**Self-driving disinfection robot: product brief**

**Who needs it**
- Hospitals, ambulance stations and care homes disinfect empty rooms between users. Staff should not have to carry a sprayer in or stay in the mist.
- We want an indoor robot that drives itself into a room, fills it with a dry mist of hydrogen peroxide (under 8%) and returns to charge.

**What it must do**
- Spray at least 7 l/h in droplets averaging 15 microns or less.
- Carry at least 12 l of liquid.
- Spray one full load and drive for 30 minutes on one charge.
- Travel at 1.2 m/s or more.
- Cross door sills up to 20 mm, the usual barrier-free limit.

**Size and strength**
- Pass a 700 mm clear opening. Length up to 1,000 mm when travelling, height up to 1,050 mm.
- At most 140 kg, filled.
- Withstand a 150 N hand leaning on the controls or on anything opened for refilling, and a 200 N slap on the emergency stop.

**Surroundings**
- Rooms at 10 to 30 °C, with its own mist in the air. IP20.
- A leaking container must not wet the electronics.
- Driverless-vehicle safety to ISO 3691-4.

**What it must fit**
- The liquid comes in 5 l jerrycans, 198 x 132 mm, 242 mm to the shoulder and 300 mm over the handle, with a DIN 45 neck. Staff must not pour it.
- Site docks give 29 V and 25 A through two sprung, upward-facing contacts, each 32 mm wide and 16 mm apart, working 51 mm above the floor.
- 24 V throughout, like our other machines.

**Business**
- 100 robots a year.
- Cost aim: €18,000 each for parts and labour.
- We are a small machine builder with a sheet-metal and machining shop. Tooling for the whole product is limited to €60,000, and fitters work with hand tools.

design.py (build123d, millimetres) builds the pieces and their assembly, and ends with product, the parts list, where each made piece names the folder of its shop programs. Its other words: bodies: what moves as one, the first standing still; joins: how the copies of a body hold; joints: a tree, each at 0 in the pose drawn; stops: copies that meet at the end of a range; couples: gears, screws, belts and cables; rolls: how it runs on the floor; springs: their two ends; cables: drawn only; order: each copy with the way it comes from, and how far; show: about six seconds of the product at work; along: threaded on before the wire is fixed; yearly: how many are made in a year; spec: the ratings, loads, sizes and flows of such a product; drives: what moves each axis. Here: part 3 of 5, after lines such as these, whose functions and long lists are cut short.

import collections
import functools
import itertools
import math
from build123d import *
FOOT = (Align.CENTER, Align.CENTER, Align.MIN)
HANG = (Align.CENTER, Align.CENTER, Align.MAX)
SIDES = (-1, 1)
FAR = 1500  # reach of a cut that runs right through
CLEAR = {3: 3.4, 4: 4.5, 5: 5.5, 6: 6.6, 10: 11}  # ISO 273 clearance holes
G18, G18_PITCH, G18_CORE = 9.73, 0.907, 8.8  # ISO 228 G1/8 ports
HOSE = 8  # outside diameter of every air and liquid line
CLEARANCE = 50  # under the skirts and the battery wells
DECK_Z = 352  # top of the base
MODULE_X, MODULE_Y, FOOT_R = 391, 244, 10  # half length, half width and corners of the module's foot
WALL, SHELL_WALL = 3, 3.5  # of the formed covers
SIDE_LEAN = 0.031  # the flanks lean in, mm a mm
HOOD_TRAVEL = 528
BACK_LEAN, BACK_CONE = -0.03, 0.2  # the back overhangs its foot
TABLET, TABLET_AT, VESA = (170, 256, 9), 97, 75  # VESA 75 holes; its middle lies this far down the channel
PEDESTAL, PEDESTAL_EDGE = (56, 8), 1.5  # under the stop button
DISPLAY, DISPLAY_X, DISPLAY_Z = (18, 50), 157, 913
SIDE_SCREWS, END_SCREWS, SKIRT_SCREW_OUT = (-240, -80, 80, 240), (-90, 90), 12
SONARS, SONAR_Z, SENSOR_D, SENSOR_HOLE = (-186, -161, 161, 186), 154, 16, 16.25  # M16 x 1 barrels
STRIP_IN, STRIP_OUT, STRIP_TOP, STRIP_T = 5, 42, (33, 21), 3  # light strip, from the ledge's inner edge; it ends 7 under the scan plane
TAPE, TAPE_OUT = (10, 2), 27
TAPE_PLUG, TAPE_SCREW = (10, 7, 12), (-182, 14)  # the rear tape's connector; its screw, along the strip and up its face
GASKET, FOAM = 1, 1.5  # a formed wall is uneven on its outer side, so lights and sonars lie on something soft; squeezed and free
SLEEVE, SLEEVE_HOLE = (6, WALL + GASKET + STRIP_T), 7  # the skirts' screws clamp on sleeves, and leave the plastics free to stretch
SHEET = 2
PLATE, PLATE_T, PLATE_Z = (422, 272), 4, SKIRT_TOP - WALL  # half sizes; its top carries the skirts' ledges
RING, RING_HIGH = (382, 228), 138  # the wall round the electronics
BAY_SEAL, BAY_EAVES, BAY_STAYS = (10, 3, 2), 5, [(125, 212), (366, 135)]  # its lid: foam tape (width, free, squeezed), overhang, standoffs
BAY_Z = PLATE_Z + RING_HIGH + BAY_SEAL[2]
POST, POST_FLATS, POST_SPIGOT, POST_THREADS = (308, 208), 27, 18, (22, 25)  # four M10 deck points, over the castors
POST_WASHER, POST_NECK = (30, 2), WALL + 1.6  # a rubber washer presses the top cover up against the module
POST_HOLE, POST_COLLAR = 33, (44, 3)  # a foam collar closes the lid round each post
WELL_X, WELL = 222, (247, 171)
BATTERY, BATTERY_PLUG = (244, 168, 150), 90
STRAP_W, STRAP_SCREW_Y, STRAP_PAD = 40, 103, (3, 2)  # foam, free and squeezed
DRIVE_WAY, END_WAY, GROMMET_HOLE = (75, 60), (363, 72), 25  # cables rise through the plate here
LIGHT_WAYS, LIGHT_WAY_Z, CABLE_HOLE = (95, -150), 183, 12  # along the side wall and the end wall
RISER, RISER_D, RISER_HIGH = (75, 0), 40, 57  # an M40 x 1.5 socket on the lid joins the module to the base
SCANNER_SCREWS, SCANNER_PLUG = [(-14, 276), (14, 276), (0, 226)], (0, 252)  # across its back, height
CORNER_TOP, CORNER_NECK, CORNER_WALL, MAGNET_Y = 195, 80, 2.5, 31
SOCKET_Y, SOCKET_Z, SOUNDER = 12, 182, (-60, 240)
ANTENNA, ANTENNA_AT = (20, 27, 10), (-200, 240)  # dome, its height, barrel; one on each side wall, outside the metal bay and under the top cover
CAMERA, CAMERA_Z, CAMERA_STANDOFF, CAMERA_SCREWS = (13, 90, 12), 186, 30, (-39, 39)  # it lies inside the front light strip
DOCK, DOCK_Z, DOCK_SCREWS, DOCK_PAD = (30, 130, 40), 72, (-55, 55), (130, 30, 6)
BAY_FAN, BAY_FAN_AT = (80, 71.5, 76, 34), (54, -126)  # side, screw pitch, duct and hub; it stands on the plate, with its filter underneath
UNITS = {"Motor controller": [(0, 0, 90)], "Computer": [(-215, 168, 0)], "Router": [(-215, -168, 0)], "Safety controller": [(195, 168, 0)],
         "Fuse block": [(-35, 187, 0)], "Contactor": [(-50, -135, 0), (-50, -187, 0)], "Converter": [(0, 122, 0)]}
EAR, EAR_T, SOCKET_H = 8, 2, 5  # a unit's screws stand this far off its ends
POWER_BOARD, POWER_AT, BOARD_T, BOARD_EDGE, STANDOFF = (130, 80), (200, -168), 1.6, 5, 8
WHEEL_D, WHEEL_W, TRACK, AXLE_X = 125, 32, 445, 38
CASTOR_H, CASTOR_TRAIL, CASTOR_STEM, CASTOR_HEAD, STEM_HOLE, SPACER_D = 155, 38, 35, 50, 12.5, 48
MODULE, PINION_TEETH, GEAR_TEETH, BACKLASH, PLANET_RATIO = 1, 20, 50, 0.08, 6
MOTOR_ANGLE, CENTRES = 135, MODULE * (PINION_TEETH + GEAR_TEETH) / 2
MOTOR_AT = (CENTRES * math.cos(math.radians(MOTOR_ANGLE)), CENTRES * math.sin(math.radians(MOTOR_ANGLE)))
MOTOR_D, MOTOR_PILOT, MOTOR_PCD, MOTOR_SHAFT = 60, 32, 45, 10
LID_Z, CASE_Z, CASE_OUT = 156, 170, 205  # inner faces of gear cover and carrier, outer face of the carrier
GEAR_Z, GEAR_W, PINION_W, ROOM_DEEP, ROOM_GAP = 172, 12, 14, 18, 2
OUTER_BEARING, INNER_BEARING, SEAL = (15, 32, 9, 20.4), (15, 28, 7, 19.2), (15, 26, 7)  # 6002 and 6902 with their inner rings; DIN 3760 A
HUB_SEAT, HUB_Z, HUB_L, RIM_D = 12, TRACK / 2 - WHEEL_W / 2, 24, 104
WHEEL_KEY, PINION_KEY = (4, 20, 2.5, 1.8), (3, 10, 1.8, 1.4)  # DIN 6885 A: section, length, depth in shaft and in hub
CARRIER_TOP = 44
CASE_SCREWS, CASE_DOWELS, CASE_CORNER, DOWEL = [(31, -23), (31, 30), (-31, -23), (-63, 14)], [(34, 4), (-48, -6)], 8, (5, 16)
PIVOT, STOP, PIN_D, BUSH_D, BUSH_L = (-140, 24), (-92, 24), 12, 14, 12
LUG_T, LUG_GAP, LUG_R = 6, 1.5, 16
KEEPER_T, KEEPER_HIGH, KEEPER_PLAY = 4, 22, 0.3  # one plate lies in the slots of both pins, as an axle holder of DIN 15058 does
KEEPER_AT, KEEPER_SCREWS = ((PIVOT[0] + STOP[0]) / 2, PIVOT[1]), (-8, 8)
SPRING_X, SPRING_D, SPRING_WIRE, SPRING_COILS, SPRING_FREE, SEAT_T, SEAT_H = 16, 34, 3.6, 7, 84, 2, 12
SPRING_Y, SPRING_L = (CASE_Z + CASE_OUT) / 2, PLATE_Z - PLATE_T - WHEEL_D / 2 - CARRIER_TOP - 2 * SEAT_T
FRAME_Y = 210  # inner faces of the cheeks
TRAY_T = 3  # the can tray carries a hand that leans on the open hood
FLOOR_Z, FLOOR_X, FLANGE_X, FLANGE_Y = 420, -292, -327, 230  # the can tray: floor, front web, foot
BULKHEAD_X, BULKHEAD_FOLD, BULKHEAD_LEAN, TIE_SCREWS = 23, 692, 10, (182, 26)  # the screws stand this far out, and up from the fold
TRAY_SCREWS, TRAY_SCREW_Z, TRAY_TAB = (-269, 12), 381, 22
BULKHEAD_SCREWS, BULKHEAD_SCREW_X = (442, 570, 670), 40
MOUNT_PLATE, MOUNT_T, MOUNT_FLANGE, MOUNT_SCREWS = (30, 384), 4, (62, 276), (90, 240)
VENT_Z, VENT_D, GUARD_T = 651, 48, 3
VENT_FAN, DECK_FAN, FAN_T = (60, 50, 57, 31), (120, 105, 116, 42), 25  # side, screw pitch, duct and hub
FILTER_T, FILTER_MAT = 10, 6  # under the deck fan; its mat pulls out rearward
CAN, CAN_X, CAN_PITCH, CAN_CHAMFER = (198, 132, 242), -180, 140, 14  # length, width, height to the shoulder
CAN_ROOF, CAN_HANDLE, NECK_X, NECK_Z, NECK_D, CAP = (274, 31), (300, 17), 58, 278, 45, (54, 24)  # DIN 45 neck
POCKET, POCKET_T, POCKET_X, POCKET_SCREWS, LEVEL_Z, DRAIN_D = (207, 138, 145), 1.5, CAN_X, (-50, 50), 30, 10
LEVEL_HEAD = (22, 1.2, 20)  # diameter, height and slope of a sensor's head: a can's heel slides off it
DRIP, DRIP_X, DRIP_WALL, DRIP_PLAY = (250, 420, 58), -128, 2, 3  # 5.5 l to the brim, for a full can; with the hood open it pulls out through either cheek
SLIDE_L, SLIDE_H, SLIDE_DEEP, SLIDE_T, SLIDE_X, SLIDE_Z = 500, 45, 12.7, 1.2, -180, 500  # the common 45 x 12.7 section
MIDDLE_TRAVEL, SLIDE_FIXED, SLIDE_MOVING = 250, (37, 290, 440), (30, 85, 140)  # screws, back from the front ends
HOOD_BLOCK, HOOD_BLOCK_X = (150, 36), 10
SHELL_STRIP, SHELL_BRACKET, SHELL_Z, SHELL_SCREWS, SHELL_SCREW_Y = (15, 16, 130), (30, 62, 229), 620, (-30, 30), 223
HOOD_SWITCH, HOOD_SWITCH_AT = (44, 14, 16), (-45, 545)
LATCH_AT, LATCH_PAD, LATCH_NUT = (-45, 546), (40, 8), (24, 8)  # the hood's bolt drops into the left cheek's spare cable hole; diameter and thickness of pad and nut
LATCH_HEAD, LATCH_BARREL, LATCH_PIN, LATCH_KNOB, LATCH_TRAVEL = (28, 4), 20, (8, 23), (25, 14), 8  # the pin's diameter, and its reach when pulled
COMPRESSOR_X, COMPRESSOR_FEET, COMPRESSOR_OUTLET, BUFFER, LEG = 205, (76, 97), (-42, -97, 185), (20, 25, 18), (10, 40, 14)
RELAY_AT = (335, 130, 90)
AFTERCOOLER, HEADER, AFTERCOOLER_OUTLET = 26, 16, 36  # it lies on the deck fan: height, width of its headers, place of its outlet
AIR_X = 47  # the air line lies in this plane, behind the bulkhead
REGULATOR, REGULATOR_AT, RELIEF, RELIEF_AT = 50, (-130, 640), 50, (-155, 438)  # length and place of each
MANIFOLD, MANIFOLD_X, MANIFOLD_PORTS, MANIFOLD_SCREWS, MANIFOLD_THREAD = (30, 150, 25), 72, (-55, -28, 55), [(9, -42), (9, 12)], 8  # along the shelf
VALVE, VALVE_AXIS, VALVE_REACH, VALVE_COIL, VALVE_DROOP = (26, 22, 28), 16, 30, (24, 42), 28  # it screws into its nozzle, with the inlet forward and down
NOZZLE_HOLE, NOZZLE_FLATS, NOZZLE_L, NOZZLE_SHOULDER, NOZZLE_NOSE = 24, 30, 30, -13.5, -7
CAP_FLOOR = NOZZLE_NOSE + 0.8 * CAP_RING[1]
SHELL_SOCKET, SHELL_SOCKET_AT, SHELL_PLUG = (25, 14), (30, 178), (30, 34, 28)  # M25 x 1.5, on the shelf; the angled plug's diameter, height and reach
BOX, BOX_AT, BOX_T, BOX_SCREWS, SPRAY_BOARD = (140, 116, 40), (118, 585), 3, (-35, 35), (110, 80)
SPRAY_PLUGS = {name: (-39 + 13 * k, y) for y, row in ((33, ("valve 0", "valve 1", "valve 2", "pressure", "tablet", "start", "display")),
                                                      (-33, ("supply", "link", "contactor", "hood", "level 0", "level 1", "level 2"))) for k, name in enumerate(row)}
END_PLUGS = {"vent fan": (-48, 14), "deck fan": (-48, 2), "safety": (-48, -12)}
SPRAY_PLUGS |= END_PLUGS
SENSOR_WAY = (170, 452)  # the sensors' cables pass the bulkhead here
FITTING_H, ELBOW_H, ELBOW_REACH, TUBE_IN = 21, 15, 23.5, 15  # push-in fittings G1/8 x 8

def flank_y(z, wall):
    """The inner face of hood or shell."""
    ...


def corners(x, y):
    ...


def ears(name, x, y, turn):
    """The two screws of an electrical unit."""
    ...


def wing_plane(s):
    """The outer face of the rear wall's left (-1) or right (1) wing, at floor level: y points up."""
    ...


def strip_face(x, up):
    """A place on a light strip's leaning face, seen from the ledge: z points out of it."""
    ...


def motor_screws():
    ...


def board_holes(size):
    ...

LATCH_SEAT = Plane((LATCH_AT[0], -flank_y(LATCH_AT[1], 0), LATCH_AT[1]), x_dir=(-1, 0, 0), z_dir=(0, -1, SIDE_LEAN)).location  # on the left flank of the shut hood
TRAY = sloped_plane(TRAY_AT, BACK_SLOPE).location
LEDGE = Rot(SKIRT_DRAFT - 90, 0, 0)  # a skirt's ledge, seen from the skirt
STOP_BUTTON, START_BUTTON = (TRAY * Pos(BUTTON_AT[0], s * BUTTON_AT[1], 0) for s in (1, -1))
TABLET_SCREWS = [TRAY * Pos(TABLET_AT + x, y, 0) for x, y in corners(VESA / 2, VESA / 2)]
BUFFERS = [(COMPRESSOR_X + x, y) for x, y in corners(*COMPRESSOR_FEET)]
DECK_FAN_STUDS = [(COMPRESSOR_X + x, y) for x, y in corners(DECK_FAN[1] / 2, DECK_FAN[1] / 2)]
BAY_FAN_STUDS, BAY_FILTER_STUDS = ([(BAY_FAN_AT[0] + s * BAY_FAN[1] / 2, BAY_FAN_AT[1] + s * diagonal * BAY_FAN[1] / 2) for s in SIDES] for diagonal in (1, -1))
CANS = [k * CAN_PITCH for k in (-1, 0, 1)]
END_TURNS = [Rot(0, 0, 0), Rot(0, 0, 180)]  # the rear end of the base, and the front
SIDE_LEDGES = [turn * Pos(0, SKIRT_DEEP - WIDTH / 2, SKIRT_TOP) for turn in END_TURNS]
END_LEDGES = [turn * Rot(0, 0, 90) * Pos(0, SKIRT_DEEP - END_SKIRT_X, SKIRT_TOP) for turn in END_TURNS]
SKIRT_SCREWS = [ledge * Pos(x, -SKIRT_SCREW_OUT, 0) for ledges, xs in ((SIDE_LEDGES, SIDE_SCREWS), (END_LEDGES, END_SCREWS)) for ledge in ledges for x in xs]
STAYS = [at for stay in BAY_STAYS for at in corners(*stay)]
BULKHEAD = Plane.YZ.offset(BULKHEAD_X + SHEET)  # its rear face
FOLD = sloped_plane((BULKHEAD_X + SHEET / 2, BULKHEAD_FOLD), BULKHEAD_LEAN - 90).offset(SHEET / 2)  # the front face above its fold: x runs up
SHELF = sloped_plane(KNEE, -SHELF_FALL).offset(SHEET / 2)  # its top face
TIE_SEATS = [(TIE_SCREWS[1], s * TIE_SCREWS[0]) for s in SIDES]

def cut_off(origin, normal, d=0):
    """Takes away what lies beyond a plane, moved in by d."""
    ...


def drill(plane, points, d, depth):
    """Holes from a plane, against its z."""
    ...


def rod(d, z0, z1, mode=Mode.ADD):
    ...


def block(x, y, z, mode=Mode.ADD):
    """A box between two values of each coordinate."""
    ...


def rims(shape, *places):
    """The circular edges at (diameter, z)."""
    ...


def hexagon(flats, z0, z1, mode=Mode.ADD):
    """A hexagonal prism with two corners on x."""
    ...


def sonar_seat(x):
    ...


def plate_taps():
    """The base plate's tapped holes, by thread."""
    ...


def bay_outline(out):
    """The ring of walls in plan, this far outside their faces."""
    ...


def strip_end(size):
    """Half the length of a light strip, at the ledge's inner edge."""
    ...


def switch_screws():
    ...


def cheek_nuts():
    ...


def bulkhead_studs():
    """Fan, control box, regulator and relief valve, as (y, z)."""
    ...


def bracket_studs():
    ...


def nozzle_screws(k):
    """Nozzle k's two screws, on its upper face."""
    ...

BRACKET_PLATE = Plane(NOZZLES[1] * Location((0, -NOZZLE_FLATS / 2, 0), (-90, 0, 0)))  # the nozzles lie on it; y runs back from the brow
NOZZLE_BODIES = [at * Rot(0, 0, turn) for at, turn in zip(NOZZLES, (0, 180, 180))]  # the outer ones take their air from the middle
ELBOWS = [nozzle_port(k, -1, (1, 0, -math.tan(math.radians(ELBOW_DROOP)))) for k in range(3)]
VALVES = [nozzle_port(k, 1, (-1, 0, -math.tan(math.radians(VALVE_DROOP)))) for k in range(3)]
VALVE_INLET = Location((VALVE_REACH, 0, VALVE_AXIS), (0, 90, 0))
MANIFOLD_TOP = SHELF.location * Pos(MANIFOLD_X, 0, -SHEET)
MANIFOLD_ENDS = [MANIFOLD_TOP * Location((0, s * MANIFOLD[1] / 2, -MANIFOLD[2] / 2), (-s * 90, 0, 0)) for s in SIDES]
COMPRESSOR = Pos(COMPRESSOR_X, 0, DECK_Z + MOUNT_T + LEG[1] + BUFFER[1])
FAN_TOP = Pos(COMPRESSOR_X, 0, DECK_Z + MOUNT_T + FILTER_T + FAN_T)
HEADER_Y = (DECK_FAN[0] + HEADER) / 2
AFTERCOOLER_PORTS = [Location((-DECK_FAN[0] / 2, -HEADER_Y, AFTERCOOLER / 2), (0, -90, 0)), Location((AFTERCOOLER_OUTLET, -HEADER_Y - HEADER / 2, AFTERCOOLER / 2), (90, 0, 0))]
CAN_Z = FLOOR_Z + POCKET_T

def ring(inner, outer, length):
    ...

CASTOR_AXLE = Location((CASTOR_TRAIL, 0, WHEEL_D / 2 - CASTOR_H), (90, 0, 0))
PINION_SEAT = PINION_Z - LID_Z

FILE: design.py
def make_dock_contacts():
    """z = 0 is its back; two pads look down."""
    deep, long, high = DOCK
    with BuildPart() as dock:
        Box(long, high - 2, 4, align=FOOT)
        Box(long - 40, high - 2, deep, align=FOOT)
        for s in SIDES:
            block((s * 8, s * 40), (-high / 2 - 1, 0), (4, deep - 2))
        drill(Plane.XY.offset(4), [(x, 0) for x in DOCK_SCREWS], CLEAR[4], 4)
    return dock.part

def make_panel_part(head, high, barrel, dimple=0):
    """A sensor, switch or socket whose M16 x 1 barrel passes a wall; z = 0 is the wall's face."""
    with BuildPart() as part:
        rod(head, 0, high)
        chamfer(rims(part.part, (head, high)), 0.6)
        rod(SENSOR_D, -barrel, 0)
        if dimple:
            rod(dimple, high - 1, high, Mode.SUBTRACT)
    return part.part


def make_level_sensor():
    d, high, slope = LEVEL_HEAD
    with BuildPart() as sensor:
        Cone(d / 2, d / 2 - high / math.tan(math.radians(slope)), high, align=FOOT)
        rod(SENSOR_D, -32, 0)
    return sensor.part


ISOLATOR = (24, 40, 9)  # side and length of its body, length of its neck


def make_battery_switch():
    """Its body lies behind the wall, whose inner face is z = 0."""
    side, length, neck = ISOLATOR
    with BuildPart() as switch:
        Box(side, side, length, align=HANG)
        fillet(switch.edges().filter_by(Axis.Z), 4)
        rod(SENSOR_D, 0, neck)
        block((-2.5, 2.5), (-7, 7), (neck, neck + 16))  # key
    return switch.part


SOCKET_TAIL, PLUG_THREAD, DECK_PLUG = 16, 10, (46, 42)


def make_socket(d, high):
    """A round multi-pole socket, sealed on its panel, z = 0, by a flange."""
    with BuildPart() as socket:
        rod(d, -SOCKET_TAIL, high)
        rod(d + 9, 0, 2)
    return socket.part


def make_plug(thread_d, d, high, reach=0):
    """Its coupling nut begins at z = 0; an angled one has its outlet along x."""
    with BuildPart() as plug:
        rod(d, 0, high)
        chamfer(rims(plug.part, (d, high)), 2)
        if reach:
            with Locations(Location((0, 0, high - 13), (0, 90, 0))):
                rod(20, 0, reach)
        rod(thread_d, 0, PLUG_THREAD, Mode.SUBTRACT)
    return plug.part


def make_lid_gasket():
    with BuildPart() as gasket:
        with BuildSketch():
            add(bay_outline(BAY_EAVES))
            add(bay_outline(BAY_EAVES - BAY_SEAL[0]), mode=Mode.SUBTRACT)
        extrude(amount=-BAY_SEAL[1])
    return gasket.part


def make_post_collar():
    with BuildPart() as collar:
        rod(POST_COLLAR[0], 0, POST_COLLAR[1])
        hexagon(POST_FLATS, 0, POST_COLLAR[1], Mode.SUBTRACT)
    return collar.part


TIE_MOUNT = (10, 14, 9)


def make_tapped_block(size, slot=0):
    """A small moulding that one M4 screw holds against a wall, z = 0."""
    with BuildPart() as part:
        Box(*size, align=FOOT)
        rod(4, 0, size[2] - 3 - slot, Mode.SUBTRACT)
        if slot:
            block((-FAR, FAR), (-2.5, 2.5), (size[2] - 1 - slot, size[2] - 1), Mode.SUBTRACT)
    return part.part


def make_tape(size):
    with BuildPart() as tape:
        Box(2 * strip_end(size), *TAPE, align=FOOT)
    return tape.part


def make_light_gasket(size, screws):
    with BuildPart() as gasket:
        block((-strip_end(size), strip_end(size)), (-STRIP_IN, -TAPE_OUT), (0, FOAM))
        drill(Plane.XY.offset(FOAM), [(x, -SKIRT_SCREW_OUT) for x in screws], SLEEVE_HOLE, FOAM)
    return gasket.part


def make_strap_pad():
    with BuildPart() as pad:
        Box(STRAP_W, 150, STRAP_PAD[0], align=HANG)
    return pad.part


# ================================================================ bought units of the module
def make_can():
    length, width, high = CAN
    roof, half = CAN_ROOF
    with BuildPart() as can:
        with BuildSketch() as plan:
            Rectangle(length, width)
            chamfer(plan.vertices(), CAN_CHAMFER)
        extrude(amount=high)
        with BuildSketch(Plane.XY.offset(high)):
            add(plan.sketch)
        with BuildSketch(Plane.XY.offset(roof)) as ridge:
            Rectangle(length - 8, 2 * half)
            chamfer(ridge.vertices(), CAN_CHAMFER / 2)
        loft(ruled=True)
        with BuildPart() as handle:
            with BuildSketch(Plane.YZ.offset(4 - length / 2)):
                Polygon((7 - half, roof), (half - 7, roof), (CAN_HANDLE[1], CAN_HANDLE[0]), (-CAN_HANDLE[1], CAN_HANDLE[0]), align=None)
            extrude(amount=length / 2 + NECK_X - CAP[0] / 2 - 7)
            cut_off((4 - length / 2, 0, roof), (-1, 0, 0.5))
            cut_off((NECK_X - CAP[0] / 2 - 3, 0, roof), (1, 0, 0.5))
            fillet(handle.faces().sort_by(Axis.Z)[-1].edges(), 5)
        with BuildSketch(Plane.XZ):  # the grip
            with Locations((-33, roof - 6)):
                RectangleRounded(80, 34, 13)
        extrude(amount=width, both=True, mode=Mode.SUBTRACT)
        with Locations((NECK_X, 0, 0)):
            rod(NECK_D, roof, NECK_Z + CAP[1] - 3)
            rod(NECK_D - 7, high - 10, FAR, Mode.SUBTRACT)
        with BuildSketch(Plane.XY.offset(5)):
            offset(plan.sketch, -1.5, kind=Kind.INTERSECTION)
        extrude(amount=high - 5, mode=Mode.SUBTRACT)
        Box(length - 40, width - 40, 3, align=FOOT, mode=Mode.SUBTRACT)
    return can.part


def make_cap():
    d, high = CAP
    with BuildPart() as cap:
        rod(d, 0, high)
        fillet(rims(cap.part, (d, high)), 3)
        rod(NECK_D, 0, high - 3, Mode.SUBTRACT)
        rod(HOSE, 0, high, Mode.SUBTRACT)
        drill(Plane.XY.offset(high), [(12, 0)], 1, 3)  # vent
    return cap.part


# A slide's back lies on z = 0 with its front end at x = 0, and it opens toward +x.
SLIDE_HEIGHTS, BALL, BALL_Z = (SLIDE_H, 37.4, 29.8), 3.5, 7.6


def rail(k, web, lip, holes, d):
    """Rail k of three: a channel."""
    high, inward = SLIDE_HEIGHTS[k], math.copysign(SLIDE_T, lip - web)
    rows = lambda k: Locations(*[Location((0, s * ((SLIDE_HEIGHTS[k] + SLIDE_HEIGHTS[k + 1]) / 4 - SLIDE_T / 2), BALL_Z), (0, -90, 0)) for s in SIDES])
    with BuildPart() as part:
        block((-SLIDE_L, 0), (-high / 2, high / 2), (web, lip))
        fillet(part.edges().filter_by(Axis.X).group_by(Axis.Z)[0 if web < lip else -1], SLIDE_T)
        block((-SLIDE_L, 0), (SLIDE_T - high / 2, high / 2 - SLIDE_T), (web + inward, lip), Mode.SUBTRACT)
        if k == 1:
            with rows(0):
                rod(BALL, SLIDE_L - 220, SLIDE_L)
            with rows(1):
                rod(BALL, 0, 210)
        else:
            with rows(k // 2):
                rod(BALL + 0.1, 0, SLIDE_L, Mode.SUBTRACT)
        drill(Plane.XY.offset(max(web, web + inward)), [(-x, 0) for x in holes], d, SLIDE_T)
        with BuildSketch(Plane.XY.offset(web)):
            with Locations(*[(-x, 0) for x in (110, 175, 225, 350, 400)]):
                SlotOverall(20, 5)
        extrude(amount=inward, mode=Mode.SUBTRACT)
    return part.part


def make_outer_rail():
    return rail(0, 0, SLIDE_DEEP - 1.8, SLIDE_FIXED, CLEAR[4])


def make_middle_rail():
    return rail(1, 3.7, SLIDE_DEEP - 1.4, (SLIDE_FIXED[0], SLIDE_FIXED[0] + MIDDLE_TRAVEL), 10)


def make_inner_rail():
    return rail(2, SLIDE_DEEP, 5.4, SLIDE_MOVING, CLEAR[4])


def make_hood_switch():
    length, width, high = HOOD_SWITCH
    with BuildPart() as switch:
        Box(length, width, 3, align=FOOT)
        Box(length - 22, width, high, align=FOOT)
        drill(Plane.XY.offset(3), [(x - HOOD_SWITCH_AT[0], 0) for x, _ in switch_screws()], CLEAR[4], 3)
    return switch.part


def make_hood_latch():
    with BuildPart() as latch:
        rod(LATCH_HEAD[0], 0, LATCH_HEAD[1])
        rod(SENSOR_D, -LATCH_BARREL, 0)
        rod(LATCH_PIN[0] + 0.1, -LATCH_BARREL, LATCH_HEAD[1], Mode.SUBTRACT)
    return latch.part


def make_hood_latch_pin():
    """Drawn pulled, as it is when the hood passes the cheek's front edge."""
    (d, reach), knob = LATCH_PIN, LATCH_HEAD[1] + LATCH_TRAVEL
    with BuildPart() as pin:
        rod(d, -reach, knob)
        rod(LATCH_KNOB[0], knob, knob + LATCH_KNOB[1])
        chamfer(rims(pin.part, (d, -reach), (LATCH_KNOB[0], knob + LATCH_KNOB[1])), 0.8)
    return pin.part


def make_compressor():
    """Two rocking pistons, one at each end of the motor."""
    (x, y), axis, head = COMPRESSOR_FEET, 72, COMPRESSOR_OUTLET[2]
    with BuildPart() as compressor:
        with Locations(Location((0, 0, axis), (90, 0, 0))):
            Cylinder(60, 2 * y)
        for s in SIDES:
            with Locations((0, s * y, 0)):
                Box(2 * x + 24, 26, 4, align=FOOT)
                Box(60, 26, 20, align=FOOT)
                with Locations(Location((0, 0, axis), (90, 0, 0))):
                    Cylinder(66, 46)
                rod(44, axis, head)
                for z in range(head - 42, head - 14, 7):  # cooling fins
                    block((-36, 36), (-26, 26), (z, z + 2))
                block((COMPRESSOR_OUTLET[0], -COMPRESSOR_OUTLET[0]), (-27, 27), (head - 11, head + 11))
        with Locations(Location((0, 0, head), (90, 0, 0))):
            Cylinder(7, 2 * y)
        with Locations(Location((0, y, head), (-90, 0, 0))):
            rod(12, 0, 34)
            rod(42, 34, 68)  # intake filter
        block((50, 88), (-30, 30), (axis - 25, axis + 25))  # terminal box
        drill(Plane.XY.offset(4), corners(x, y), CLEAR[6], 4)
        drill(Plane(Location(COMPRESSOR_OUTLET, (0, -90, 0))), [(0, 0)], HOSE, TUBE_IN)
    return compressor.part


def air_unit(length):
    """A body on two ears against the bulkhead, with its air line along x; y is up."""
    axis = AIR_X - BULKHEAD_X - SHEET
    Box(length, 28, 2 * axis, align=FOOT)
    block((-length / 2 - 2 * EAR, length / 2 + 2 * EAR), (-21, -7), (0, 3))
    drill(Plane.XY.offset(3), [(s * (length / 2 + EAR), -14) for s in SIDES], CLEAR[4], 3)
    drill(Plane.YZ.offset(length / 2), [(0, axis)], HOSE, TUBE_IN)
    return axis


def make_regulator():
    with BuildPart() as regulator:
        axis = air_unit(REGULATOR)
        with Locations(Location((0, 0, axis), (-90, 0, 0))):
            rod(34, -72, 0)  # filter bowl
            rod(28, 0, 46)  # knob
        with Locations(Location((0, 0, axis), (0, 90, 0))):
            for s in SIDES:
                rod(HOSE, s * (REGULATOR / 2 - TUBE_IN), s * REGULATOR / 2, Mode.SUBTRACT)
            Cylinder(3, REGULATOR, mode=Mode.SUBTRACT)
    return regulator.part


def make_relief_valve():
    with BuildPart() as valve:
        axis = air_unit(RELIEF)
        with Locations(Location((0, 0, axis), (-90, 0, 0))):
            rod(16, 0, 30)  # spring cap
        drill(Plane.YZ.offset(RELIEF / 2), [(0, axis)], 6, RELIEF / 2 + 15)
        drill(Plane.XY.offset(2 * axis), [(-12, 0)], HOSE, TUBE_IN)
        drill(Plane.XY.offset(2 * axis), [(-12, 0)], 5, axis)
    return valve.part


def make_valve():
    """Drawn open. The liquid enters along x and leaves by the hollow screw, about which the valve swivels."""
    length, width, high = VALVE
    with BuildPart() as valve:
        rod(G18, -6, 0)
        rod(14, 0, 4)
        block((-length / 2, length / 2), (-width / 2, width / 2), (4, high))
        hexagon(14, high, high + 4)
        with Locations(VALVE_INLET):
            rod(15, -VALVE_REACH, 0)
            rod(VALVE_COIL[0] - 0.5, -VALVE_REACH - VALVE_COIL[1], -VALVE_REACH - length / 2)
            rod(HOSE, -12, 0, Mode.SUBTRACT)
            rod(5, -VALVE_REACH - 3, 0, Mode.SUBTRACT)
        rod(4.5, -6, VALVE_AXIS, Mode.SUBTRACT)
    return valve.part


def make_aftercooler():
    side, tubes = DECK_FAN[0], [k * AFTERCOOLER_OUTLET / 3 for k in (-3, -1, 1, 3)]
    with BuildPart() as cooler:
        fan_plate(DECK_FAN, EAR_T)
        for count, length in ((12, side), (14, side - 30)):  # the outermost fins stop short of the nuts
            with GridLocations(0, 8, 1, count):
                Box(length, 0.6, AFTERCOOLER, align=FOOT)
        with GridLocations(0, 2 * HEADER_Y, 1, 2):
            Box(side, HEADER, AFTERCOOLER, align=FOOT)
        middle = Plane.XZ.shift_origin((0, 0, AFTERCOOLER / 2))
        with Locations(middle), Locations(*[(x, 0) for x in tubes]):
            Cylinder(HOSE / 2, side)
            Cylinder(2.8, 2 * HEADER_Y, mode=Mode.SUBTRACT)
        # the air crosses to and fro: each way in a header joins one tube to the next
        for k, (a, b) in enumerate(itertools.pairwise([-side / 2, *tubes])):
            drill(Plane((b + 3.5, HEADER_Y * (-1) ** (k + 1), AFTERCOOLER / 2), z_dir=(1, 0, 0)), [(0, 0)], 6, b - a + 7)
        drill(Plane(AFTERCOOLER_PORTS[1]), [(0, 0)], 5.6, HEADER)
        for at in AFTERCOOLER_PORTS:
            with Locations(at):
                rod(14, 0, TUBE_IN)
                rod(HOSE, 0, TUBE_IN, Mode.SUBTRACT)
    return cooler.part


def make_filter_frame(size):
    """The mat lies in a slot that is open to the rear."""
    half, ledge = size[1] / 2 - 4, (FILTER_T - FILTER_MAT) / 2
    with BuildPart() as frame:
        with BuildSketch():
            RectangleRounded(size[0], size[0], 5)
            Rectangle(2 * half - 4, 2 * half - 4, mode=Mode.SUBTRACT)
            with GridLocations(size[1], size[1], 2, 2):
                Circle(2.15, mode=Mode.SUBTRACT)
        extrude(amount=FILTER_T)
        block((-half, FAR), (-half, half), (ledge, ledge + FILTER_MAT), Mode.SUBTRACT)
    return frame.part


def make_filter_mat(size):
    half, ledge = size[1] / 2 - 4, (FILTER_T - FILTER_MAT) / 2
    with BuildPart() as mat:
        block((-half, size[0] / 2 + 8), (-half, half), (ledge, ledge + FILTER_MAT))
    return mat.part


def make_pressure_sensor():
    with BuildPart() as sensor:
        rod(G18, -6, 0)
        hexagon(17, 0, 8)
        rod(16, 8, 42)
    return sensor.part


def fan_plate(size, t):
    side, pitch, duct, _ = size
    with BuildSketch() as outline:
        RectangleRounded(side, side, 5)
        Circle(duct / 2, mode=Mode.SUBTRACT)
        with GridLocations(pitch, pitch, 2, 2):
            Circle(2.15, mode=Mode.SUBTRACT)
    extrude(outline.sketch, amount=t)


def make_fan_frame(size):
    duct, hub = size[2:]
    with BuildPart() as frame:
        fan_plate(size, FAN_T)
        rod(hub, 0, 3)
        rod(3, 3, FAN_T - 5)
        with PolarLocations((duct + hub) / 4, 4, 45):
            Box((duct - hub) / 2 + 2, 3, 3, align=FOOT)
    return frame.part


def make_fan_rotor(size):
    duct, hub = size[2:]
    with BuildPart() as rotor:
        rod(hub, 3.2, FAN_T - 1)
        with PolarLocations((duct + hub) / 4 - 2, 7), Locations(Location((0, 0, FAN_T / 2 + 1), (40, 0, 0))):
            Box((duct - hub) / 2, 1, 18)
        rod(3.1, 0, FAN_T - 4.9, Mode.SUBTRACT)
    return rotor.part


def make_fan_guard():
    with BuildPart() as guard:
        fan_plate(VENT_FAN, GUARD_T)
        for d in (8, 22, 36, 50):
            add(ring(d - 3, d, GUARD_T))
        with PolarLocations(0, 2, 45, 180):
            Box(VENT_FAN[0] - 2, 2, GUARD_T, align=FOOT)
    return guard.part


BOX_POSTS, BOARD_Z, WAY_Z = corners(BOX[0] / 2 - 7, BOX[1] / 2 - 7), BOX_T + 8, 29


def make_box():
    with BuildPart() as box:
        with BuildSketch():
            RectangleRounded(*BOX[:2], 5)
        extrude(amount=BOX[2])
        offset(amount=-BOX_T, openings=box.faces().sort_by(Axis.Z)[-1])
        with Locations(*BOX_POSTS):
            rod(10, 1, BOX[2])
        with Locations(*board_holes(SPRAY_BOARD)):
            rod(7, 1, BOARD_Z)
        drill(Plane.XY.offset(BOX[2]), BOX_POSTS, 4, 9)
        drill(Plane.XY.offset(BOARD_Z), board_holes(SPRAY_BOARD), 3, 6)
        drill(Plane.XY.offset(BOX_T), [(x, 0) for x in BOX_SCREWS], CLEAR[4], BOX_T)
        for name, (x, y) in SPRAY_PLUGS.items():  # a cable entry beside each plug
            entry = Plane((-BOX[0] / 2, y, WAY_Z), z_dir=(-1, 0, 0)) if name in END_PLUGS else Plane((x, math.copysign(BOX[1] / 2, y), WAY_Z), z_dir=(0, y, 0))
            drill(entry, [(0, 0)], 6, BOX_T)
    return box.part


def make_box_lid():
    with BuildPart() as lid:
        with BuildSketch():
            RectangleRounded(*BOX[:2], 5)
        extrude(amount=BOX_T)
        drill(Plane.XY.offset(BOX_T), BOX_POSTS, CLEAR[4], BOX_T)
    return lid.part


def make_tablet():
    with BuildPart() as tablet:
        with BuildSketch():
            RectangleRounded(*TABLET[:2], 12)
        extrude(amount=TABLET[2])
        fillet(tablet.faces().sort_by(Axis.Z)[-1].edges(), 1.5)
        drill(Plane.XY.offset(7.5), corners(VESA / 2, VESA / 2), 4, 7.5)
    return tablet.part


def make_display():
    with BuildPart() as display:
        with BuildSketch():
            RectangleRounded(DISPLAY[0] - 0.4, DISPLAY[1] - 0.4, 3)
        extrude(amount=-18)
    return display.part


BUTTON_BARREL, BUTTON_DEEP, BUTTON_TRAVEL = 22, 45, 4
STOP_COLLAR, STOP_HEAD, START_COLLAR, START_HEAD = (52, 46, 26), (32, 38), (34, 33, 11), (28, 14)  # foot, top and height; diameter and height


def make_button_body(collar, head):
    with BuildPart() as body:
        Cone(collar[0] / 2, collar[1] / 2, collar[2], align=FOOT)
        chamfer(rims(body.part, collar[1:]), 1)
        rod(BUTTON_BARREL, -BUTTON_DEEP, 0)
        rod(head[0] + 0.2, collar[2] - 5 - BUTTON_TRAVEL, collar[2], Mode.SUBTRACT)
    return body.part


def make_button_head(collar, head):
    with BuildPart() as part:
        rod(head[0], collar[2] - 5, head[1])
        fillet(rims(part.part, head), 2)
    return part.part


# ================================================================ places, in the order of assembly
AT, BODIES, JOINS = collections.defaultdict(list), collections.defaultdict(list, frame=[]), []
UP, DOWN, REAR, FRONT = (0, 0, 1), (0, 0, -1), (1, 0, 0), (-1, 0, 0)
FLIP = Rot(180, 0, 0)
HANDS = {-1: "left", 1: "right"}


def numbers(v):
    return [round(c, 4) + 0.0 for c in v]


def place_of(copy):
    name, number = copy.rsplit("-", 1)
    return AT[name][int(number) - 1]


def axis_of(at):
    return numbers(Plane(at).z_dir)


def put(name, places, body="frame"):
    """Places copies of a piece on a body, and gives their names."""
    places = [places] if isinstance(places, Location) else list(places)
    copies = [f"{name}-{len(AT[name]) + k + 1}" for k in range(len(places))]
    AT[name] += places
    BODIES[body] += copies
    return copies


def join(copies, others, how):
    """Joins the copies to one other, or share by share to several."""
    JOINS.extend([copy, others[k * len(others) // len(copies)], how] for k, copy in enumerate(copies))
    return copies


def pushed_in(copies, *others):
    """Hoses and pipes in push-in ports."""
    for other in others:
        join(copies, [other], "press")  # a toothed collet holds each, and lets go when its ring is pressed
    return copies


def come(copies, way, travel=60):
    return [{"put": copies, "from": numbers(way), "travel": travel}]


def along(copies, travel=30, sign=1):
    """Copies that come in along their own axes: one step for each direction."""
    ways = collections.defaultdict(list)
    for copy in copies:
        ways[tuple(axis_of(place_of(copy)))].append(copy)
    return [step for way, group in ways.items() for step in come(group, [sign * c for c in way], travel)]


def first(copies):
    return [{"put": copies}]


def group(name, steps, way, travel):
    return [{"group": name, "steps": steps}, *come([f"@{name}"], way, travel)]


def threaded(copies):
    return [{"put": [copy], "in_place": "threaded"} for copy in copies]


def on(plane, points):
    return [(plane if isinstance(plane, Location) else plane.location) * Pos(x, y, 0) for x, y in points]


def screws(size, places, body="frame"):
    return along(put(f"Screw {size}", places, body), int(size.split("x")[1]) + 5)


def nuts(d, places):
    return along(put(f"Lock nut M{d}", places), 40)


def clinched(name, places, sheet):
    """Nuts and studs that are pressed into a sheet: a nut from the face that it stands on, a stud from behind."""
    stud = name.startswith("Stud")
    return along(join(put(name, places), sheet, "press"), 40 if stud else 5, -1 if stud else 1)


def flange_nuts(points, t, sheet):
    return clinched("Clinch nut", [across(s, x, FRAME_Y - t, z) * FLIP for s in SIDES for x, z in points], sheet)


def panel_parts(name, places, wall):
    """From the wall's face, with a ring nut behind it."""
    return along(put(name, places), 45) + along(put("Panel nut", [at * Pos(0, 0, -wall) * FLIP for at in places]), 36)


def grommets(name, places, wall):
    return along(join(put(name, places), wall, "snap"), 15)


def across(s, x, y, z):
    """A place whose z points out to the left (-1) or right (1), y from the middle; its x points forward."""
    return Plane((x, s * y, z), x_dir=FRONT, z_dir=(0, s, 0)).location


PLATE_TOP = Pos(0, 0, PLATE_Z)
DRIVES = {s: Plane((AXLE_X, 0, WHEEL_D / 2), x_dir=REAR, z_dir=(0, s, 0)).location for s in SIDES}
WINGS = {s: [turn * wing_plane(s).location for turn in END_TURNS] for s in SIDES}
CASTORS = [Pos(x, y, CASTOR_H) for x, y in corners(*POST)]
CONTROL_BOX = BULKHEAD.location * Pos(*BOX_AT)
DOCK_SEAT = Plane((-WELL_X - WELL[0] / 2 - SHEET, 0, DOCK_Z), x_dir=(0, -1, 0), z_dir=FRONT).location
BUTTONS = {"stop": STOP_BUTTON * Pos(0, 0, PEDESTAL[1]), "start": START_BUTTON}
BAY_TOP = Pos(0, 0, BAY_Z + SHEET)
TAPE_SEAT = END_LEDGES[0] * Pos(0, 0, GASKET) * strip_face(*TAPE_SCREW)


def in_drive(s, at, z):
    return DRIVES[s] * Pos(at[0], -s * at[1], z)


def chassis():
    """MIG stitch welds, with the lugs held in line by a jig. The walls are welded to each other too, and their seams sealed before coating."""
    plate = put("Base plate", Location())
    lugs = [Plane((AXLE_X, s * y + LUG_T / 2, WHEEL_D / 2), x_dir=REAR, z_dir=(0, -1, 0)).location for s in SIDES for y in (CASE_Z - LUG_GAP - LUG_T / 2, CASE_OUT + LUG_GAP + LUG_T / 2)]
    sides = put("Side wall", [Location((0, s * (RING[1] - SHEET / 2), 0), (90, 0, 0)) for s in SIDES])
    for other in (*plate, "End wall-1", "End wall-2"):
        join(sides, [other], "weld")
    return (first(plate)  # its studs are pressed in while it is flat, and masked for coating
            + clinched("Stud M4x35", on(PLATE_TOP * Pos(0, 0, -PLATE_T), BAY_FAN_STUDS), plate)
            + clinched("Stud M4x20", [at * FLIP for at in on(PLATE_TOP, BAY_FILTER_STUDS)], plate)
            + come(join(put("Lug", lugs), plate, "weld"), DOWN)
            + come(join(put("Battery well", [turn * Pos(WELL_X, 0, CLEARANCE) for turn in END_TURNS]), plate, "weld"), DOWN)
            + along(join(put("Dock pad", DOCK_SEAT), ["Battery well-2"], "weld"))
            + come(join(put("End wall", END_TURNS), plate, "weld"), UP)
            + come(sides, UP))


def castors():
    steps = come(put("Castor spacer", CASTORS), DOWN, 20)
    for k, at in enumerate(CASTORS, 1):
        steps += come(put("Castor head", at) + put("Castor fork", at, f"castor {k}") + put("Castor wheel", at * CASTOR_AXLE, f"castor wheel {k}"), DOWN, 50)
    return steps + come(put("Post", on(PLATE_TOP, corners(*POST))), UP, 40)


def drive(s):
    hand, out, inward = HANDS[s], (0, s, 0), (0, -s, 0)
    arm, wheel, pinion = f"{hand} carrier", f"{hand} wheel", f"{hand} pinion"
    axle, floor, seat_z = lambda z: in_drive(s, (0, 0), z), CASE_Z + ROOM_DEEP, CASE_Z - INNER_BEARING[2]
    mesh, flange = Rot(0, 0, -s * MOTOR_ANGLE), in_drive(s, MOTOR_AT, LID_Z)
    output = flange * mesh * Rot(0, 0, 180 / PINION_TEETH)
    key_at = lambda key, d, z: Plane((d / 2 - key[2], 0, z), x_dir=(0, 0, 1), z_dir=(1, 0, 0)).location
    carrier, lid = put(f"{hand.title()} carrier", DRIVES[s], arm), put(f"{hand.title()} gear cover", DRIVES[s], arm)
    shaft = put("Wheel shaft", DRIVES[s] * mesh, wheel)
    bearing = lambda name, z: put(f"{name} outer ring", axle(z), arm) + join(put(f"{name} inner ring", axle(z), wheel), shaft, "press")
    shaft_set = first(shaft) + come(bearing("Outer bearing", floor), out, 50) + come(bearing("Inner bearing", seat_z), inward, 15)  # pressed on by their inner rings
    motor_shaft = put("Gearbox output", output, pinion)
    motor = [copy for name in ("Gearbox", "Motor stator", "Motor brake", "Motor encoder") for copy in put(name, flange, arm)] + motor_shaft + put("Motor rotor", flange, f"{hand} rotor")
    lid_steps = (first(lid) + come(motor, inward)
                 + along(put("Cap screw M4x16", [in_drive(s, at, CASE_Z - 5) for at in motor_screws()], arm))
                 + along(put("Pinion key", output * key_at(PINION_KEY, MOTOR_SHAFT, PINION_SEAT + PINION_W / 2), pinion), 3)
                 + come(put("Pinion", output * Pos(0, 0, PINION_SEAT), pinion), out, 25)
                 + come(join(put("Pinion circlip", output * Pos(0, 0, PINION_SEAT + PINION_W), pinion), motor_shaft, "snap"), out, 10))
    hub, seat = DRIVES[s] * mesh * Pos(0, 0, HUB_Z), Pos(AXLE_X + SPRING_X, s * SPRING_Y, WHEEL_D / 2 + CARRIER_TOP)
    steps = (first(carrier)
             + along(join(put("Bush", [in_drive(s, PIVOT, CASE_OUT), in_drive(s, PIVOT, CASE_Z) * FLIP], arm), carrier, "press"), 15)
             + come(join(put("Stop sleeve", in_drive(s, STOP, CASE_Z), arm), carrier, "press"), out, 40)
             + come(join(put("Dowel", [in_drive(s, at, CASE_Z - DOWEL[1] / 2) for at in CASE_DOWELS], arm), carrier, "press"), inward, 15)
             + group(f"{hand} shaft", shaft_set, inward, 70) + group(f"{hand} motor", lid_steps, inward, 30)
             + along(put("Cap screw M5x25", [in_drive(s, at, LID_Z) * FLIP for at in CASE_SCREWS], arm))
             + come(join(put("Shaft seal", axle(CASE_OUT - SEAL[2]), arm), carrier, "press"), out, 40)
             + along(put("Wheel key", hub * key_at(WHEEL_KEY, HUB_SEAT, HUB_L / 2), wheel), 10)
             + come(put("Wheel hub", hub, wheel) + put("Tyre", hub, wheel), out, 40)
             + along(put("Wheel washer", axle(HUB_Z + HUB_L), wheel)) + along(join(put("Screw M5x12", axle(HUB_Z + HUB_L + 1.2), wheel), shaft, "glue"))  # thread-locker
             + along(put("Spring seat", seat, arm)) + screws("M4x20", seat * Pos(0, 0, SEAT_H), arm)
             + along(put("Spring", seat * Pos(0, 0, SEAT_T), arm)))
    upper, face = seat * Pos(0, 0, SPRING_L + 2 * SEAT_T) * FLIP, CASE_OUT + LUG_GAP + LUG_T
    pins, keeper = put("Pivot pin", [in_drive(s, PIVOT, face), in_drive(s, STOP, face) * Rot(0, 0, 180)]), in_drive(s, KEEPER_AT, face)
    return (along(put("Spring seat", upper)) + screws("M4x16", upper * Pos(0, 0, SEAT_H)) + group(f"{hand} drive", steps, DOWN, 130) + along(pins, 60)
            + come(put("Pin keeper", keeper), DOWN, 30) + screws("M4x10", [keeper * Pos(x, 0, KEEPER_T) for x in KEEPER_SCREWS]))


def unit(name, plane, places, fasten=functools.partial(screws, "M4x6")):
    return (come(put(name, [plane * Location((x, y, 0), turn) for x, y, turn in places]), UP, 130)
            + fasten(on(plane * Pos(0, 0, EAR_T), [ear for at in places for ear in ears(name, *at)])))


def strap(turn):
    steel = put("Battery strap", turn * Pos(WELL_X, 0, PLATE_Z))
    return first(steel) + come(join(put("Strap pad", turn * Pos(WELL_X, 0, CLEARANCE + SHEET + BATTERY[2] + STRAP_PAD[1])), steel, "glue"), DOWN)


def base_electrics():
    ways = [(DRIVE_WAY[0], s * DRIVE_WAY[1]) for s in SIDES] + [(s * END_WAY[0], s * END_WAY[1]) for s in SIDES]
    front = Plane((-RING[0], 0, CAMERA_Z), x_dir=(0, -1, 0), z_dir=FRONT).location
    camera, stays = front * Pos(0, 0, CAMERA_STANDOFF), [(y, 0) for y in CAMERA_SCREWS]
    camera_set = first(put("Camera", camera)) + along(put("Camera standoff", [at * FLIP for at in on(camera, stays)]))
    scanner_seats = [at for wing in WINGS[1] for at in on(wing, SCANNER_SCREWS)]
    (brake, charge), (main, isolator) = (on(wing, [(s * SOCKET_Y, SOCKET_Z) for s in SIDES]) for wing in WINGS[-1])
    dock, posts = DOCK_SEAT * Pos(0, 0, DOCK_PAD[2]), on(PLATE_TOP, plate_taps()[3])
    return (grommets("Plate grommet", on(PLATE_TOP, ways), ["Base plate-1"])
            + grommets("Wire grommet", [across(s, LIGHT_WAYS[0], RING[1], LIGHT_WAY_Z) for s in SIDES], ["Side wall-1", "Side wall-2"])
            + grommets("Wire grommet", [turn * Location((RING[0], LIGHT_WAYS[1], LIGHT_WAY_Z), (0, 90, 0)) for turn in END_TURNS], ["End wall-1", "End wall-2"])
            + group("camera", camera_set, FRONT, 30) + screws("M3x8", [at * FLIP for at in on(front * Pos(0, 0, -SHEET), stays)])
            + panel_parts("Sounder", [turn * Location((RING[0], *SOUNDER), (0, 90, 0)) for turn in END_TURNS], SHEET)
            + along(put("Dock contacts", dock)) + screws("M4x8", on(dock * Pos(0, 0, 4), [(y, 0) for y in DOCK_SCREWS]))
            + along(put("Shim", scanner_seats)) + along(put("Scanner", WINGS[1])) + screws("M5x10", [at * Pos(0, 0, -SHEET) * FLIP for at in scanner_seats])
            + panel_parts("Charging socket", [charge], SHEET) + panel_parts("Brake switch", [brake], SHEET) + panel_parts("Main switch", [main], SHEET)
            + along(put("Battery switch", isolator * Pos(0, 0, -SHEET)), 30, -1) + along(put("Panel nut", isolator))
            + panel_parts("Antenna", [across(s, ANTENNA_AT[0], RING[1], ANTENNA_AT[1]) for s in SIDES], SHEET)
            + [step for name, places in UNITS.items() for step in unit(name, PLATE_TOP, places)]
            + along(put("Standoff", posts)) + along(put("Power board", Pos(*POWER_AT, PLATE_Z + STANDOFF)), 120)
            + screws("M3x6", [at * Pos(0, 0, STANDOFF + BOARD_T) for at in posts])
            # a battery stands in its well, and the strap's foam presses it down with about 300 N
            + come(join(put("Battery", [turn * Pos(WELL_X, 0, CLEARANCE + SHEET) for turn in END_TURNS]), ["Battery well-1", "Battery well-2"], "rests"), UP, 250)
            + [step for k, turn in enumerate(END_TURNS, 1) for step in group(f"strap {k}", strap(turn), UP, 130)]
            + screws("M4x6", on(PLATE_TOP * Pos(0, 0, SHEET), corners(WELL_X, STRAP_SCREW_Y))))


def bay_lid():
    """The socket's leads are long enough to plug in with the lid held open."""
    lid, riser = put("Bay lid", Pos(0, 0, BAY_Z)), Pos(*RISER)
    steps = (first(lid) + come(join(put("Lid gasket", Pos(0, 0, BAY_Z)), lid, "glue"), DOWN, 10)
             + along(put("Deck socket", BAY_TOP * riser)) + along(put("Deck socket nut", Pos(0, 0, BAY_Z) * riser * FLIP)))
    return (along(put("Lid standoff", on(PLATE_TOP, STAYS))) + group("bay lid", steps, UP, 70) + screws("M4x8", on(BAY_TOP, STAYS))
            + along(join(put("Post collar", on(BAY_TOP, corners(*POST))), lid, "glue"), 45))

def base_covers():
    steps = []
    for name, ledges in (("Side skirt", SIDE_LEDGES), ("Rear skirt", END_LEDGES[:1]), ("Front skirt", END_LEDGES[1:])):
        for ledge in ledges:
            skirt_steps, out = first(put(name, ledge * LEDGE.inverse())), -Plane(ledge).y_dir
            if name == "Rear skirt":
                seats = [ledge * sonar_seat(x) for x in SONARS]
                sonars = along(put("Sonar ring", seats)) + panel_parts("Sonar", [at * Pos(0, 0, GASKET) for at in seats], WALL + GASKET)
                steps += group("rear skirt", skirt_steps + sonars, out, 60)
            else:
                steps += come(skirt_steps[0]["put"], out)
    for name, ledges in (("Side", SIDE_LEDGES), ("End", END_LEDGES)):
        for k, ledge in enumerate(ledges, 1):
            front = ledge is END_LEDGES[1]
            strip = put("Front light" if front else f"{name} light", ledge * Pos(0, 0, GASKET))
            tape = join(put(f"{name} LED tape", ledge * Pos(0, -TAPE_OUT, GASKET + STRIP_T)), strip, "glue")
            gasket = join(put(f"{name} gasket", ledge), strip, "glue")
            light = first(strip) + come(tape, Plane(ledge).y_dir, 30) + come(gasket, DOWN, 10)
            if ledge is END_LEDGES[0]:
                light += come(put("Tape connector", TAPE_SEAT * Pos(0, 0, -STRIP_T) * FLIP), FRONT, 30) + screws("M4x8", TAPE_SEAT)
            steps += group(f"{name.lower()} light {k}", light, -Plane(ledge).y_dir, 60)
    steps += (along(put("Sleeve", [at * Pos(0, 0, -WALL) for at in SKIRT_SCREWS])) + along(put("Skirt washer", [at * Pos(0, 0, GASKET + STRIP_T) for at in SKIRT_SCREWS]))
              + screws("M4x12", [at * Pos(0, 0, GASKET + STRIP_T + 1) for at in SKIRT_SCREWS]))
    for k, wing in enumerate(WINGS[-1], 1):
        cover = put("Corner cover", wing)
        magnets = join(join(put("Magnet", on(wing, [(s * MAGNET_Y, SOCKET_Z) for s in SIDES])), cover, "glue"), [f"End wall-{k}"], "magnet")
        steps += group(f"corner cover {k}", first(cover) + along(magnets, 10, -1), axis_of(wing), 50)
    return steps + bay_lid() + along(put("Post washer", on(Pos(0, 0, DECK_Z - POST_NECK), corners(*POST)))) + come(put("Top cover", Location()), UP, 170)


def fan(name, at):
    return along(put(f"{name} frame", at) + put(f"{name} rotor", at, name.lower()), 40)


def bay_fan():
    """Fan and filter each sit on two studs, on opposite diagonals. The mat is reached through the left rear wheel arch."""
    under = PLATE_TOP * Pos(0, 0, -PLATE_T - FILTER_T)
    cassette = under * Pos(*BAY_FAN_AT)
    return (fan("Bay fan", PLATE_TOP * Pos(*BAY_FAN_AT)) + nuts(4, on(PLATE_TOP * Pos(0, 0, FAN_T), BAY_FAN_STUDS))
            + come(put("Bay filter frame", cassette) + put("Bay filter mat", cassette), DOWN, 130) + nuts(4, [at * FLIP for at in on(under, BAY_FILTER_STUDS)]))


def module_floor():
    under, top, tray, plate = Pos(0, 0, DECK_Z), Pos(0, 0, DECK_Z + MOUNT_T), put("Can tray", Location()), put("Module plate", Location())
    tray_steps = (first(tray) + flange_nuts([(x, TRAY_SCREW_Z) for x in TRAY_SCREWS], TRAY_T, tray)
                  + clinched("Clinch nut", [Pos(POCKET_X + x, y, FLOOR_Z - TRAY_T) * FLIP for x in POCKET_SCREWS for y in CANS], tray))
    plate_steps = (first(plate) + flange_nuts([(x, TRAY_SCREW_Z) for x in MOUNT_SCREWS], MOUNT_T, plate)
                   + clinched("Stud M4x12", on(under, ears("Contactor", *RELAY_AT)), plate) + clinched("Stud M4x50", on(under, DECK_FAN_STUDS), plate)
                   + along(put("Compressor leg", on(top, BUFFERS))) + nuts(6, [at * FLIP for at in on(under, BUFFERS)]) + along(put("Buffer", on(top * Pos(0, 0, LEG[1]), BUFFERS))))
    duct = top * Pos(COMPRESSOR_X, 0)
    return (group("can tray", tray_steps, UP, 60) + group("module plate", plate_steps, UP, 40)
            + screws("M10x20", [Pos(x, y, DECK_Z + (TRAY_T if x < 0 else MOUNT_T)) for x, y in corners(*POST)])
            + along(put("Deck plug", BAY_TOP * Pos(*RISER, RISER_HIGH - PLUG_THREAD)))
            + along(put("Filter frame", duct) + put("Filter mat", duct), 55) + fan("Deck fan", duct * Pos(0, 0, FILTER_T))
            + along(put("Aftercooler", FAN_TOP), 50) + nuts(4, on(top * Pos(0, 0, FILTER_T + FAN_T + EAR_T), DECK_FAN_STUDS))
            + come(put("Compressor", COMPRESSOR), UP) + nuts(6, on(top * Pos(0, 0, LEG[1] + BUFFER[1] + 4), BUFFERS))
            + unit("Contactor", top, [RELAY_AT], functools.partial(nuts, 4)))


def nozzles():
    bracket = put("Nozzle bracket", Location())
    seats = [at * Pos(0, 0, -NOZZLE_FLATS - SHEET) * FLIP for k in range(3) for at in nozzle_screws(k)]
    steps = group("nozzle bracket", first(bracket) + clinched("Clinch nut", seats, bracket), SHELF.z_dir, 15) + nuts(4, on(SHELF.offset(SHEET), bracket_studs()))
    for k, at in enumerate(NOZZLE_BODIES):
        nozzle = (first(put("Nozzle body", at)) + along(put("Fluid tip", at)) + along(put("Cap ring", at * Pos(0, 0, (NOZZLE_NOSE + CAP_FLOOR) / 2))) + along(put("Air cap", at))
                  + along(put("Elbow", ELBOWS[k]), 12) + along(put("Valve", VALVES[k]), 12))
        steps += group(f"nozzle {k + 1}", nozzle, BRACKET_PLATE.z_dir, 40) + screws("M4x35", nozzle_screws(k))
    return steps + threaded([pushed_in(put(f"Air hose {k}", Location()), f"Fitting-{k}", f"Elbow-{k}")[0] for k in (1, 2, 3)])


def bulkhead():
    wall, back, shelf = put("Bulkhead", Location()), BULKHEAD.location, SHELF.location
    vent, studs, behind = back * Pos(0, VENT_Z), bulkhead_studs(), Pos(0, 0, -SHEET)
    coil = put("Cooling coil", Plane.YZ.offset(AIR_X).location)
    air = first(coil) + come(pushed_in(put("Regulator", back * Pos(*REGULATOR_AT)) + put("Relief valve", back * Pos(*RELIEF_AT)), *coil), (0, -1, 0), 20)
    manifold = (first(put("Manifold", MANIFOLD_TOP)) + along(put("Fitting", on(MANIFOLD_TOP, [(0, y) for y in MANIFOLD_PORTS]) + MANIFOLD_ENDS[:1]))
                + along(put("Pressure sensor", MANIFOLD_ENDS[1])))
    return (first(wall) + flange_nuts([(BULKHEAD_SCREW_X, z) for z in BULKHEAD_SCREWS], SHEET, wall) + clinched("Stud M4x35", on(back * behind, studs["fan"]), wall)
            + clinched("Stud M4x10", on(back * behind, studs["air"] + studs["box"]) + on(shelf * behind, bracket_studs()), wall)
            + grommets("Bulkhead grommet", [back * Pos(*SENSOR_WAY)], wall)
            + along(put("Fan guard", vent), 40) + fan("Vent fan", vent * Pos(0, 0, GUARD_T)) + nuts(4, on(back * Pos(0, 0, GUARD_T + FAN_T), studs["fan"]))
            + group("air set", air, REAR, 50) + nuts(4, on(back * Pos(0, 0, 3), studs["air"]))
            + along(put("Control box", CONTROL_BOX)) + nuts(4, on(back * Pos(0, 0, BOX_T), studs["box"]))
            + along(put("Spray board", CONTROL_BOX * Pos(0, 0, BOARD_Z)), 50) + screws("M3x6", on(CONTROL_BOX * Pos(0, 0, BOARD_Z + BOARD_T), board_holes(SPRAY_BOARD)))
            + along(put("Box lid", CONTROL_BOX * Pos(0, 0, BOX[2]))) + screws("M4x10", on(CONTROL_BOX * Pos(0, 0, BOX[2] + BOX_T), BOX_POSTS))
            + group("manifold", manifold, -SHELF.z_dir, 40) + screws("M4x8", on(shelf, [(MANIFOLD_X + x, y) for x, y in MANIFOLD_SCREWS]))
            + along(put("Tie mount", [at * FLIP for at in on(FOLD.offset(-SHEET), TIE_SEATS)]), 15) + screws("M4x6", on(FOLD, TIE_SEATS))
            + along(put("Shell socket", shelf * Pos(*SHELL_SOCKET_AT))) + along(put("Shell socket nut", shelf * Pos(*SHELL_SOCKET_AT, -SHEET) * FLIP)) + nozzles())


def module_frame():
    pockets, outside = [Pos(POCKET_X, y, FLOOR_Z) for y in CANS], FRAME_Y + SHEET
    steps = (come(put("Pocket", pockets), UP) + screws("M4x8", [at * Pos(x, 0, POCKET_T) for at in pockets for x in POCKET_SCREWS])
             + panel_parts("Level sensor", [at * Location((POCKET[0] / 2 - POCKET_T, 0, LEVEL_Z), (0, -90, 0)) for at in pockets], POCKET_T))
    for s in SIDES:  # only the right cheek carries the hood switch
        cheek = put("Cheek", Location((0, s * (FRAME_Y + SHEET / 2) + SHEET / 2, 0), (90, 0, 0)))
        pressed = clinched("Clinch nut", [across(s, x, FRAME_Y, z) * FLIP for x, z in cheek_nuts()[:None if s > 0 else len(SLIDE_FIXED)]], cheek)
        steps += group(f"{HANDS[s]} cheek", first(cheek) + pressed, (0, s, 0), 60)
    steps += screws("M4x8", [across(s, x, outside, TRAY_SCREW_Z) for s in SIDES for x in (*TRAY_SCREWS, *MOUNT_SCREWS)])
    steps += group("bulkhead", bulkhead(), UP, 380) + screws("M4x6", [across(s, BULKHEAD_SCREW_X, outside, BULKHEAD_SCREWS[0]) for s in SIDES])
    for s in SIDES:
        rails = put("Outer rail", across(s, SLIDE_X, outside, SLIDE_Z))
        rails += put("Middle rail", across(s, SLIDE_X - MIDDLE_TRAVEL, outside, SLIDE_Z), f"{HANDS[s]} rail") + put("Inner rail", across(s, SLIDE_X - HOOD_TRAVEL, outside, SLIDE_Z), "hood")
        steps += (come(put("Shell bracket", Location((0, s * outside, SHELL_Z), (90 - 90 * s, 0, 0))), (0, s, 0))
                  + screws("M4x8", [across(s, BULKHEAD_SCREW_X, outside + SHEET, z) for z in BULKHEAD_SCREWS[1:]])
                  + come(rails, (0, s, 0)) + screws("M4x5", [across(s, SLIDE_X + x, outside + SLIDE_T, SLIDE_Z) for x in SLIDE_FIXED]))
    steps += along(put("Hood switch", across(1, HOOD_SWITCH_AT[0], outside, HOOD_SWITCH_AT[1]))) + screws("M4x8", [across(1, x, outside + 3, z) for x, z in switch_screws()])
    return steps + threaded(pushed_in(put("Delivery hose", Location()), "Compressor-1", "Aftercooler-1") + pushed_in(put("Cooler hose", Location()), "Aftercooler-1", "Relief valve-1")
                            + pushed_in(put("Supply hose", Location()), "Regulator-1", "Fitting-4"))


def rear_shell():
    """ABS strips are solvent bonded inside, with the shell shimmed in its place. Two take screws from the front, with the hood open; the third rests on the module plate.

    The shell carries no hose: four screws and one plug free it, and it lifts off.
    """
    shell, lean, back = put("Rear shell", Location()), math.degrees(math.atan(SIDE_LEAN)), SHELL_BRACKET[1]
    steps = first(shell)
    for s in SIDES:
        strip = join(put("Shell strip", Pos(back + SHELL_STRIP[0] / 2, s * flank_y(SHELL_Z, SHELL_WALL), SHELL_Z) * Rot(0, 0, 90 - 90 * s) * Rot(lean, 0, 0)), shell, "glue")
        inserts = join(put("Insert", [Location((back, s * SHELL_SCREW_Y, SHELL_Z + z), (0, -90, 0)) for z in SHELL_SCREWS]), strip, "press")
        steps += group(f"{HANDS[s]} strip", first(strip) + along(inserts, 12), (0, -s, 0), 30)
    rise = MOUNT_T + SHELL_STRIP[0] / 2
    foot = Plane((MODULE_X - SHELL_WALL - BACK_LEAN * rise, 0, DECK_Z + rise), x_dir=(-BACK_LEAN, 0, 1), z_dir=(0, 1, 0)).location
    steps += come(join(put("Shell strip", foot), shell, "glue"), FRONT, 30)
    steps += along(put("Stop pedestal", STOP_BUTTON))
    for (name, at), seat in zip(BUTTONS.items(), (STOP_BUTTON, START_BUTTON)):
        steps += along(put(f"{name.title()} button", at) + put(f"{name.title()} button head", at, f"{name} button"), 60) + along(put("Button nut", seat * Pos(0, 0, -SHELL_WALL) * FLIP), 50)
    steps += (along(put("Tablet", TRAY * Pos(TABLET_AT, 0, 0))) + screws("M4x10", [at * Pos(0, 0, -SHELL_WALL) * FLIP for at in TABLET_SCREWS])
              + along(join(put("Display", Pos(DISPLAY_X, 0, DISPLAY_Z)), shell, "glue")))
    plug = put("Shell plug", SHELF.location * Pos(*SHELL_SOCKET_AT, SHELL_SOCKET[1] - PLUG_THREAD))
    return (group("rear shell", steps, UP, 580) + screws("M4x10", [Location((back - SHEET, s * SHELL_SCREW_Y, SHELL_Z + z), (0, -90, 0)) for s in SIDES for z in SHELL_SCREWS])
            + along(plug, PLUG_THREAD + 5))


def drip_tray():
    return come(join(put("Drip tray", Pos(DRIP_X, 0, DECK_Z + DRIP[2]) * FLIP), ["Top cover-1"], "rests"), (0, -1, 0), DRIP[1] + 50)


def hood():
    """The blocks are solvent bonded in a jig that sets the seam and the gap over the deck."""
    cover, face, front = put("Hood", Pos(-HOOD_TRAVEL, 0, 0), "hood"), FRAME_Y + SHEET + SLIDE_DEEP, SLIDE_X - HOOD_TRAVEL
    steps = first(cover)
    for s in SIDES:
        wedge = join(put("Hood block", Location((front + HOOD_BLOCK_X + HOOD_BLOCK[0] / 2, s * face, SLIDE_Z), (0, 0, 90 - 90 * s)), "hood"), cover, "glue")
        inserts = join(put("Insert", [across(s, front + x, face, SLIDE_Z) * FLIP for x in SLIDE_MOVING], "hood"), wedge, "press")
        steps += group(f"{HANDS[s]} block", first(wedge) + along(inserts, 12), (0, -s, 0), 30)
    x, z = HOOD_SWITCH_AT
    steps += along(join(put("Magnet", Plane((x - HOOD_TRAVEL, flank_y(z, WALL), z), z_dir=(0, -1, -SIDE_LEAN)).location, "hood"), cover, "glue"))
    latch = Pos(-HOOD_TRAVEL, 0, 0) * LATCH_SEAT
    inside = latch * Pos(0, 0, -WALL - LATCH_PAD[1])
    steps += (along(join(put("Latch pad", inside, "hood"), cover, "glue"), 30, -1)
              + along(put("Hood latch", latch, "hood") + put("Hood latch pin", latch, "hood latch"), 45) + along(put("Latch nut", inside * FLIP, "hood"), 40))
    return group("hood", steps, FRONT, 250) + screws("M4x8", [across(s, front + x, face - SLIDE_T, SLIDE_Z) * FLIP for s in SIDES for x in SLIDE_MOVING], "hood")


def cans():
    places = [Pos(CAN_X, y, CAN_Z) for y in CANS]
    steps = come(join(put("Can", places), [f"Pocket-{k}" for k in (1, 2, 3)], "rests"), UP, 330) + along(put("Cap", [at * Pos(NECK_X, 0, NECK_Z) for at in places]))
    return steps + threaded([pushed_in(put(f"Feed tube {k}", Location()), f"Valve-{k}")[0] for k in (1, 2, 3)])
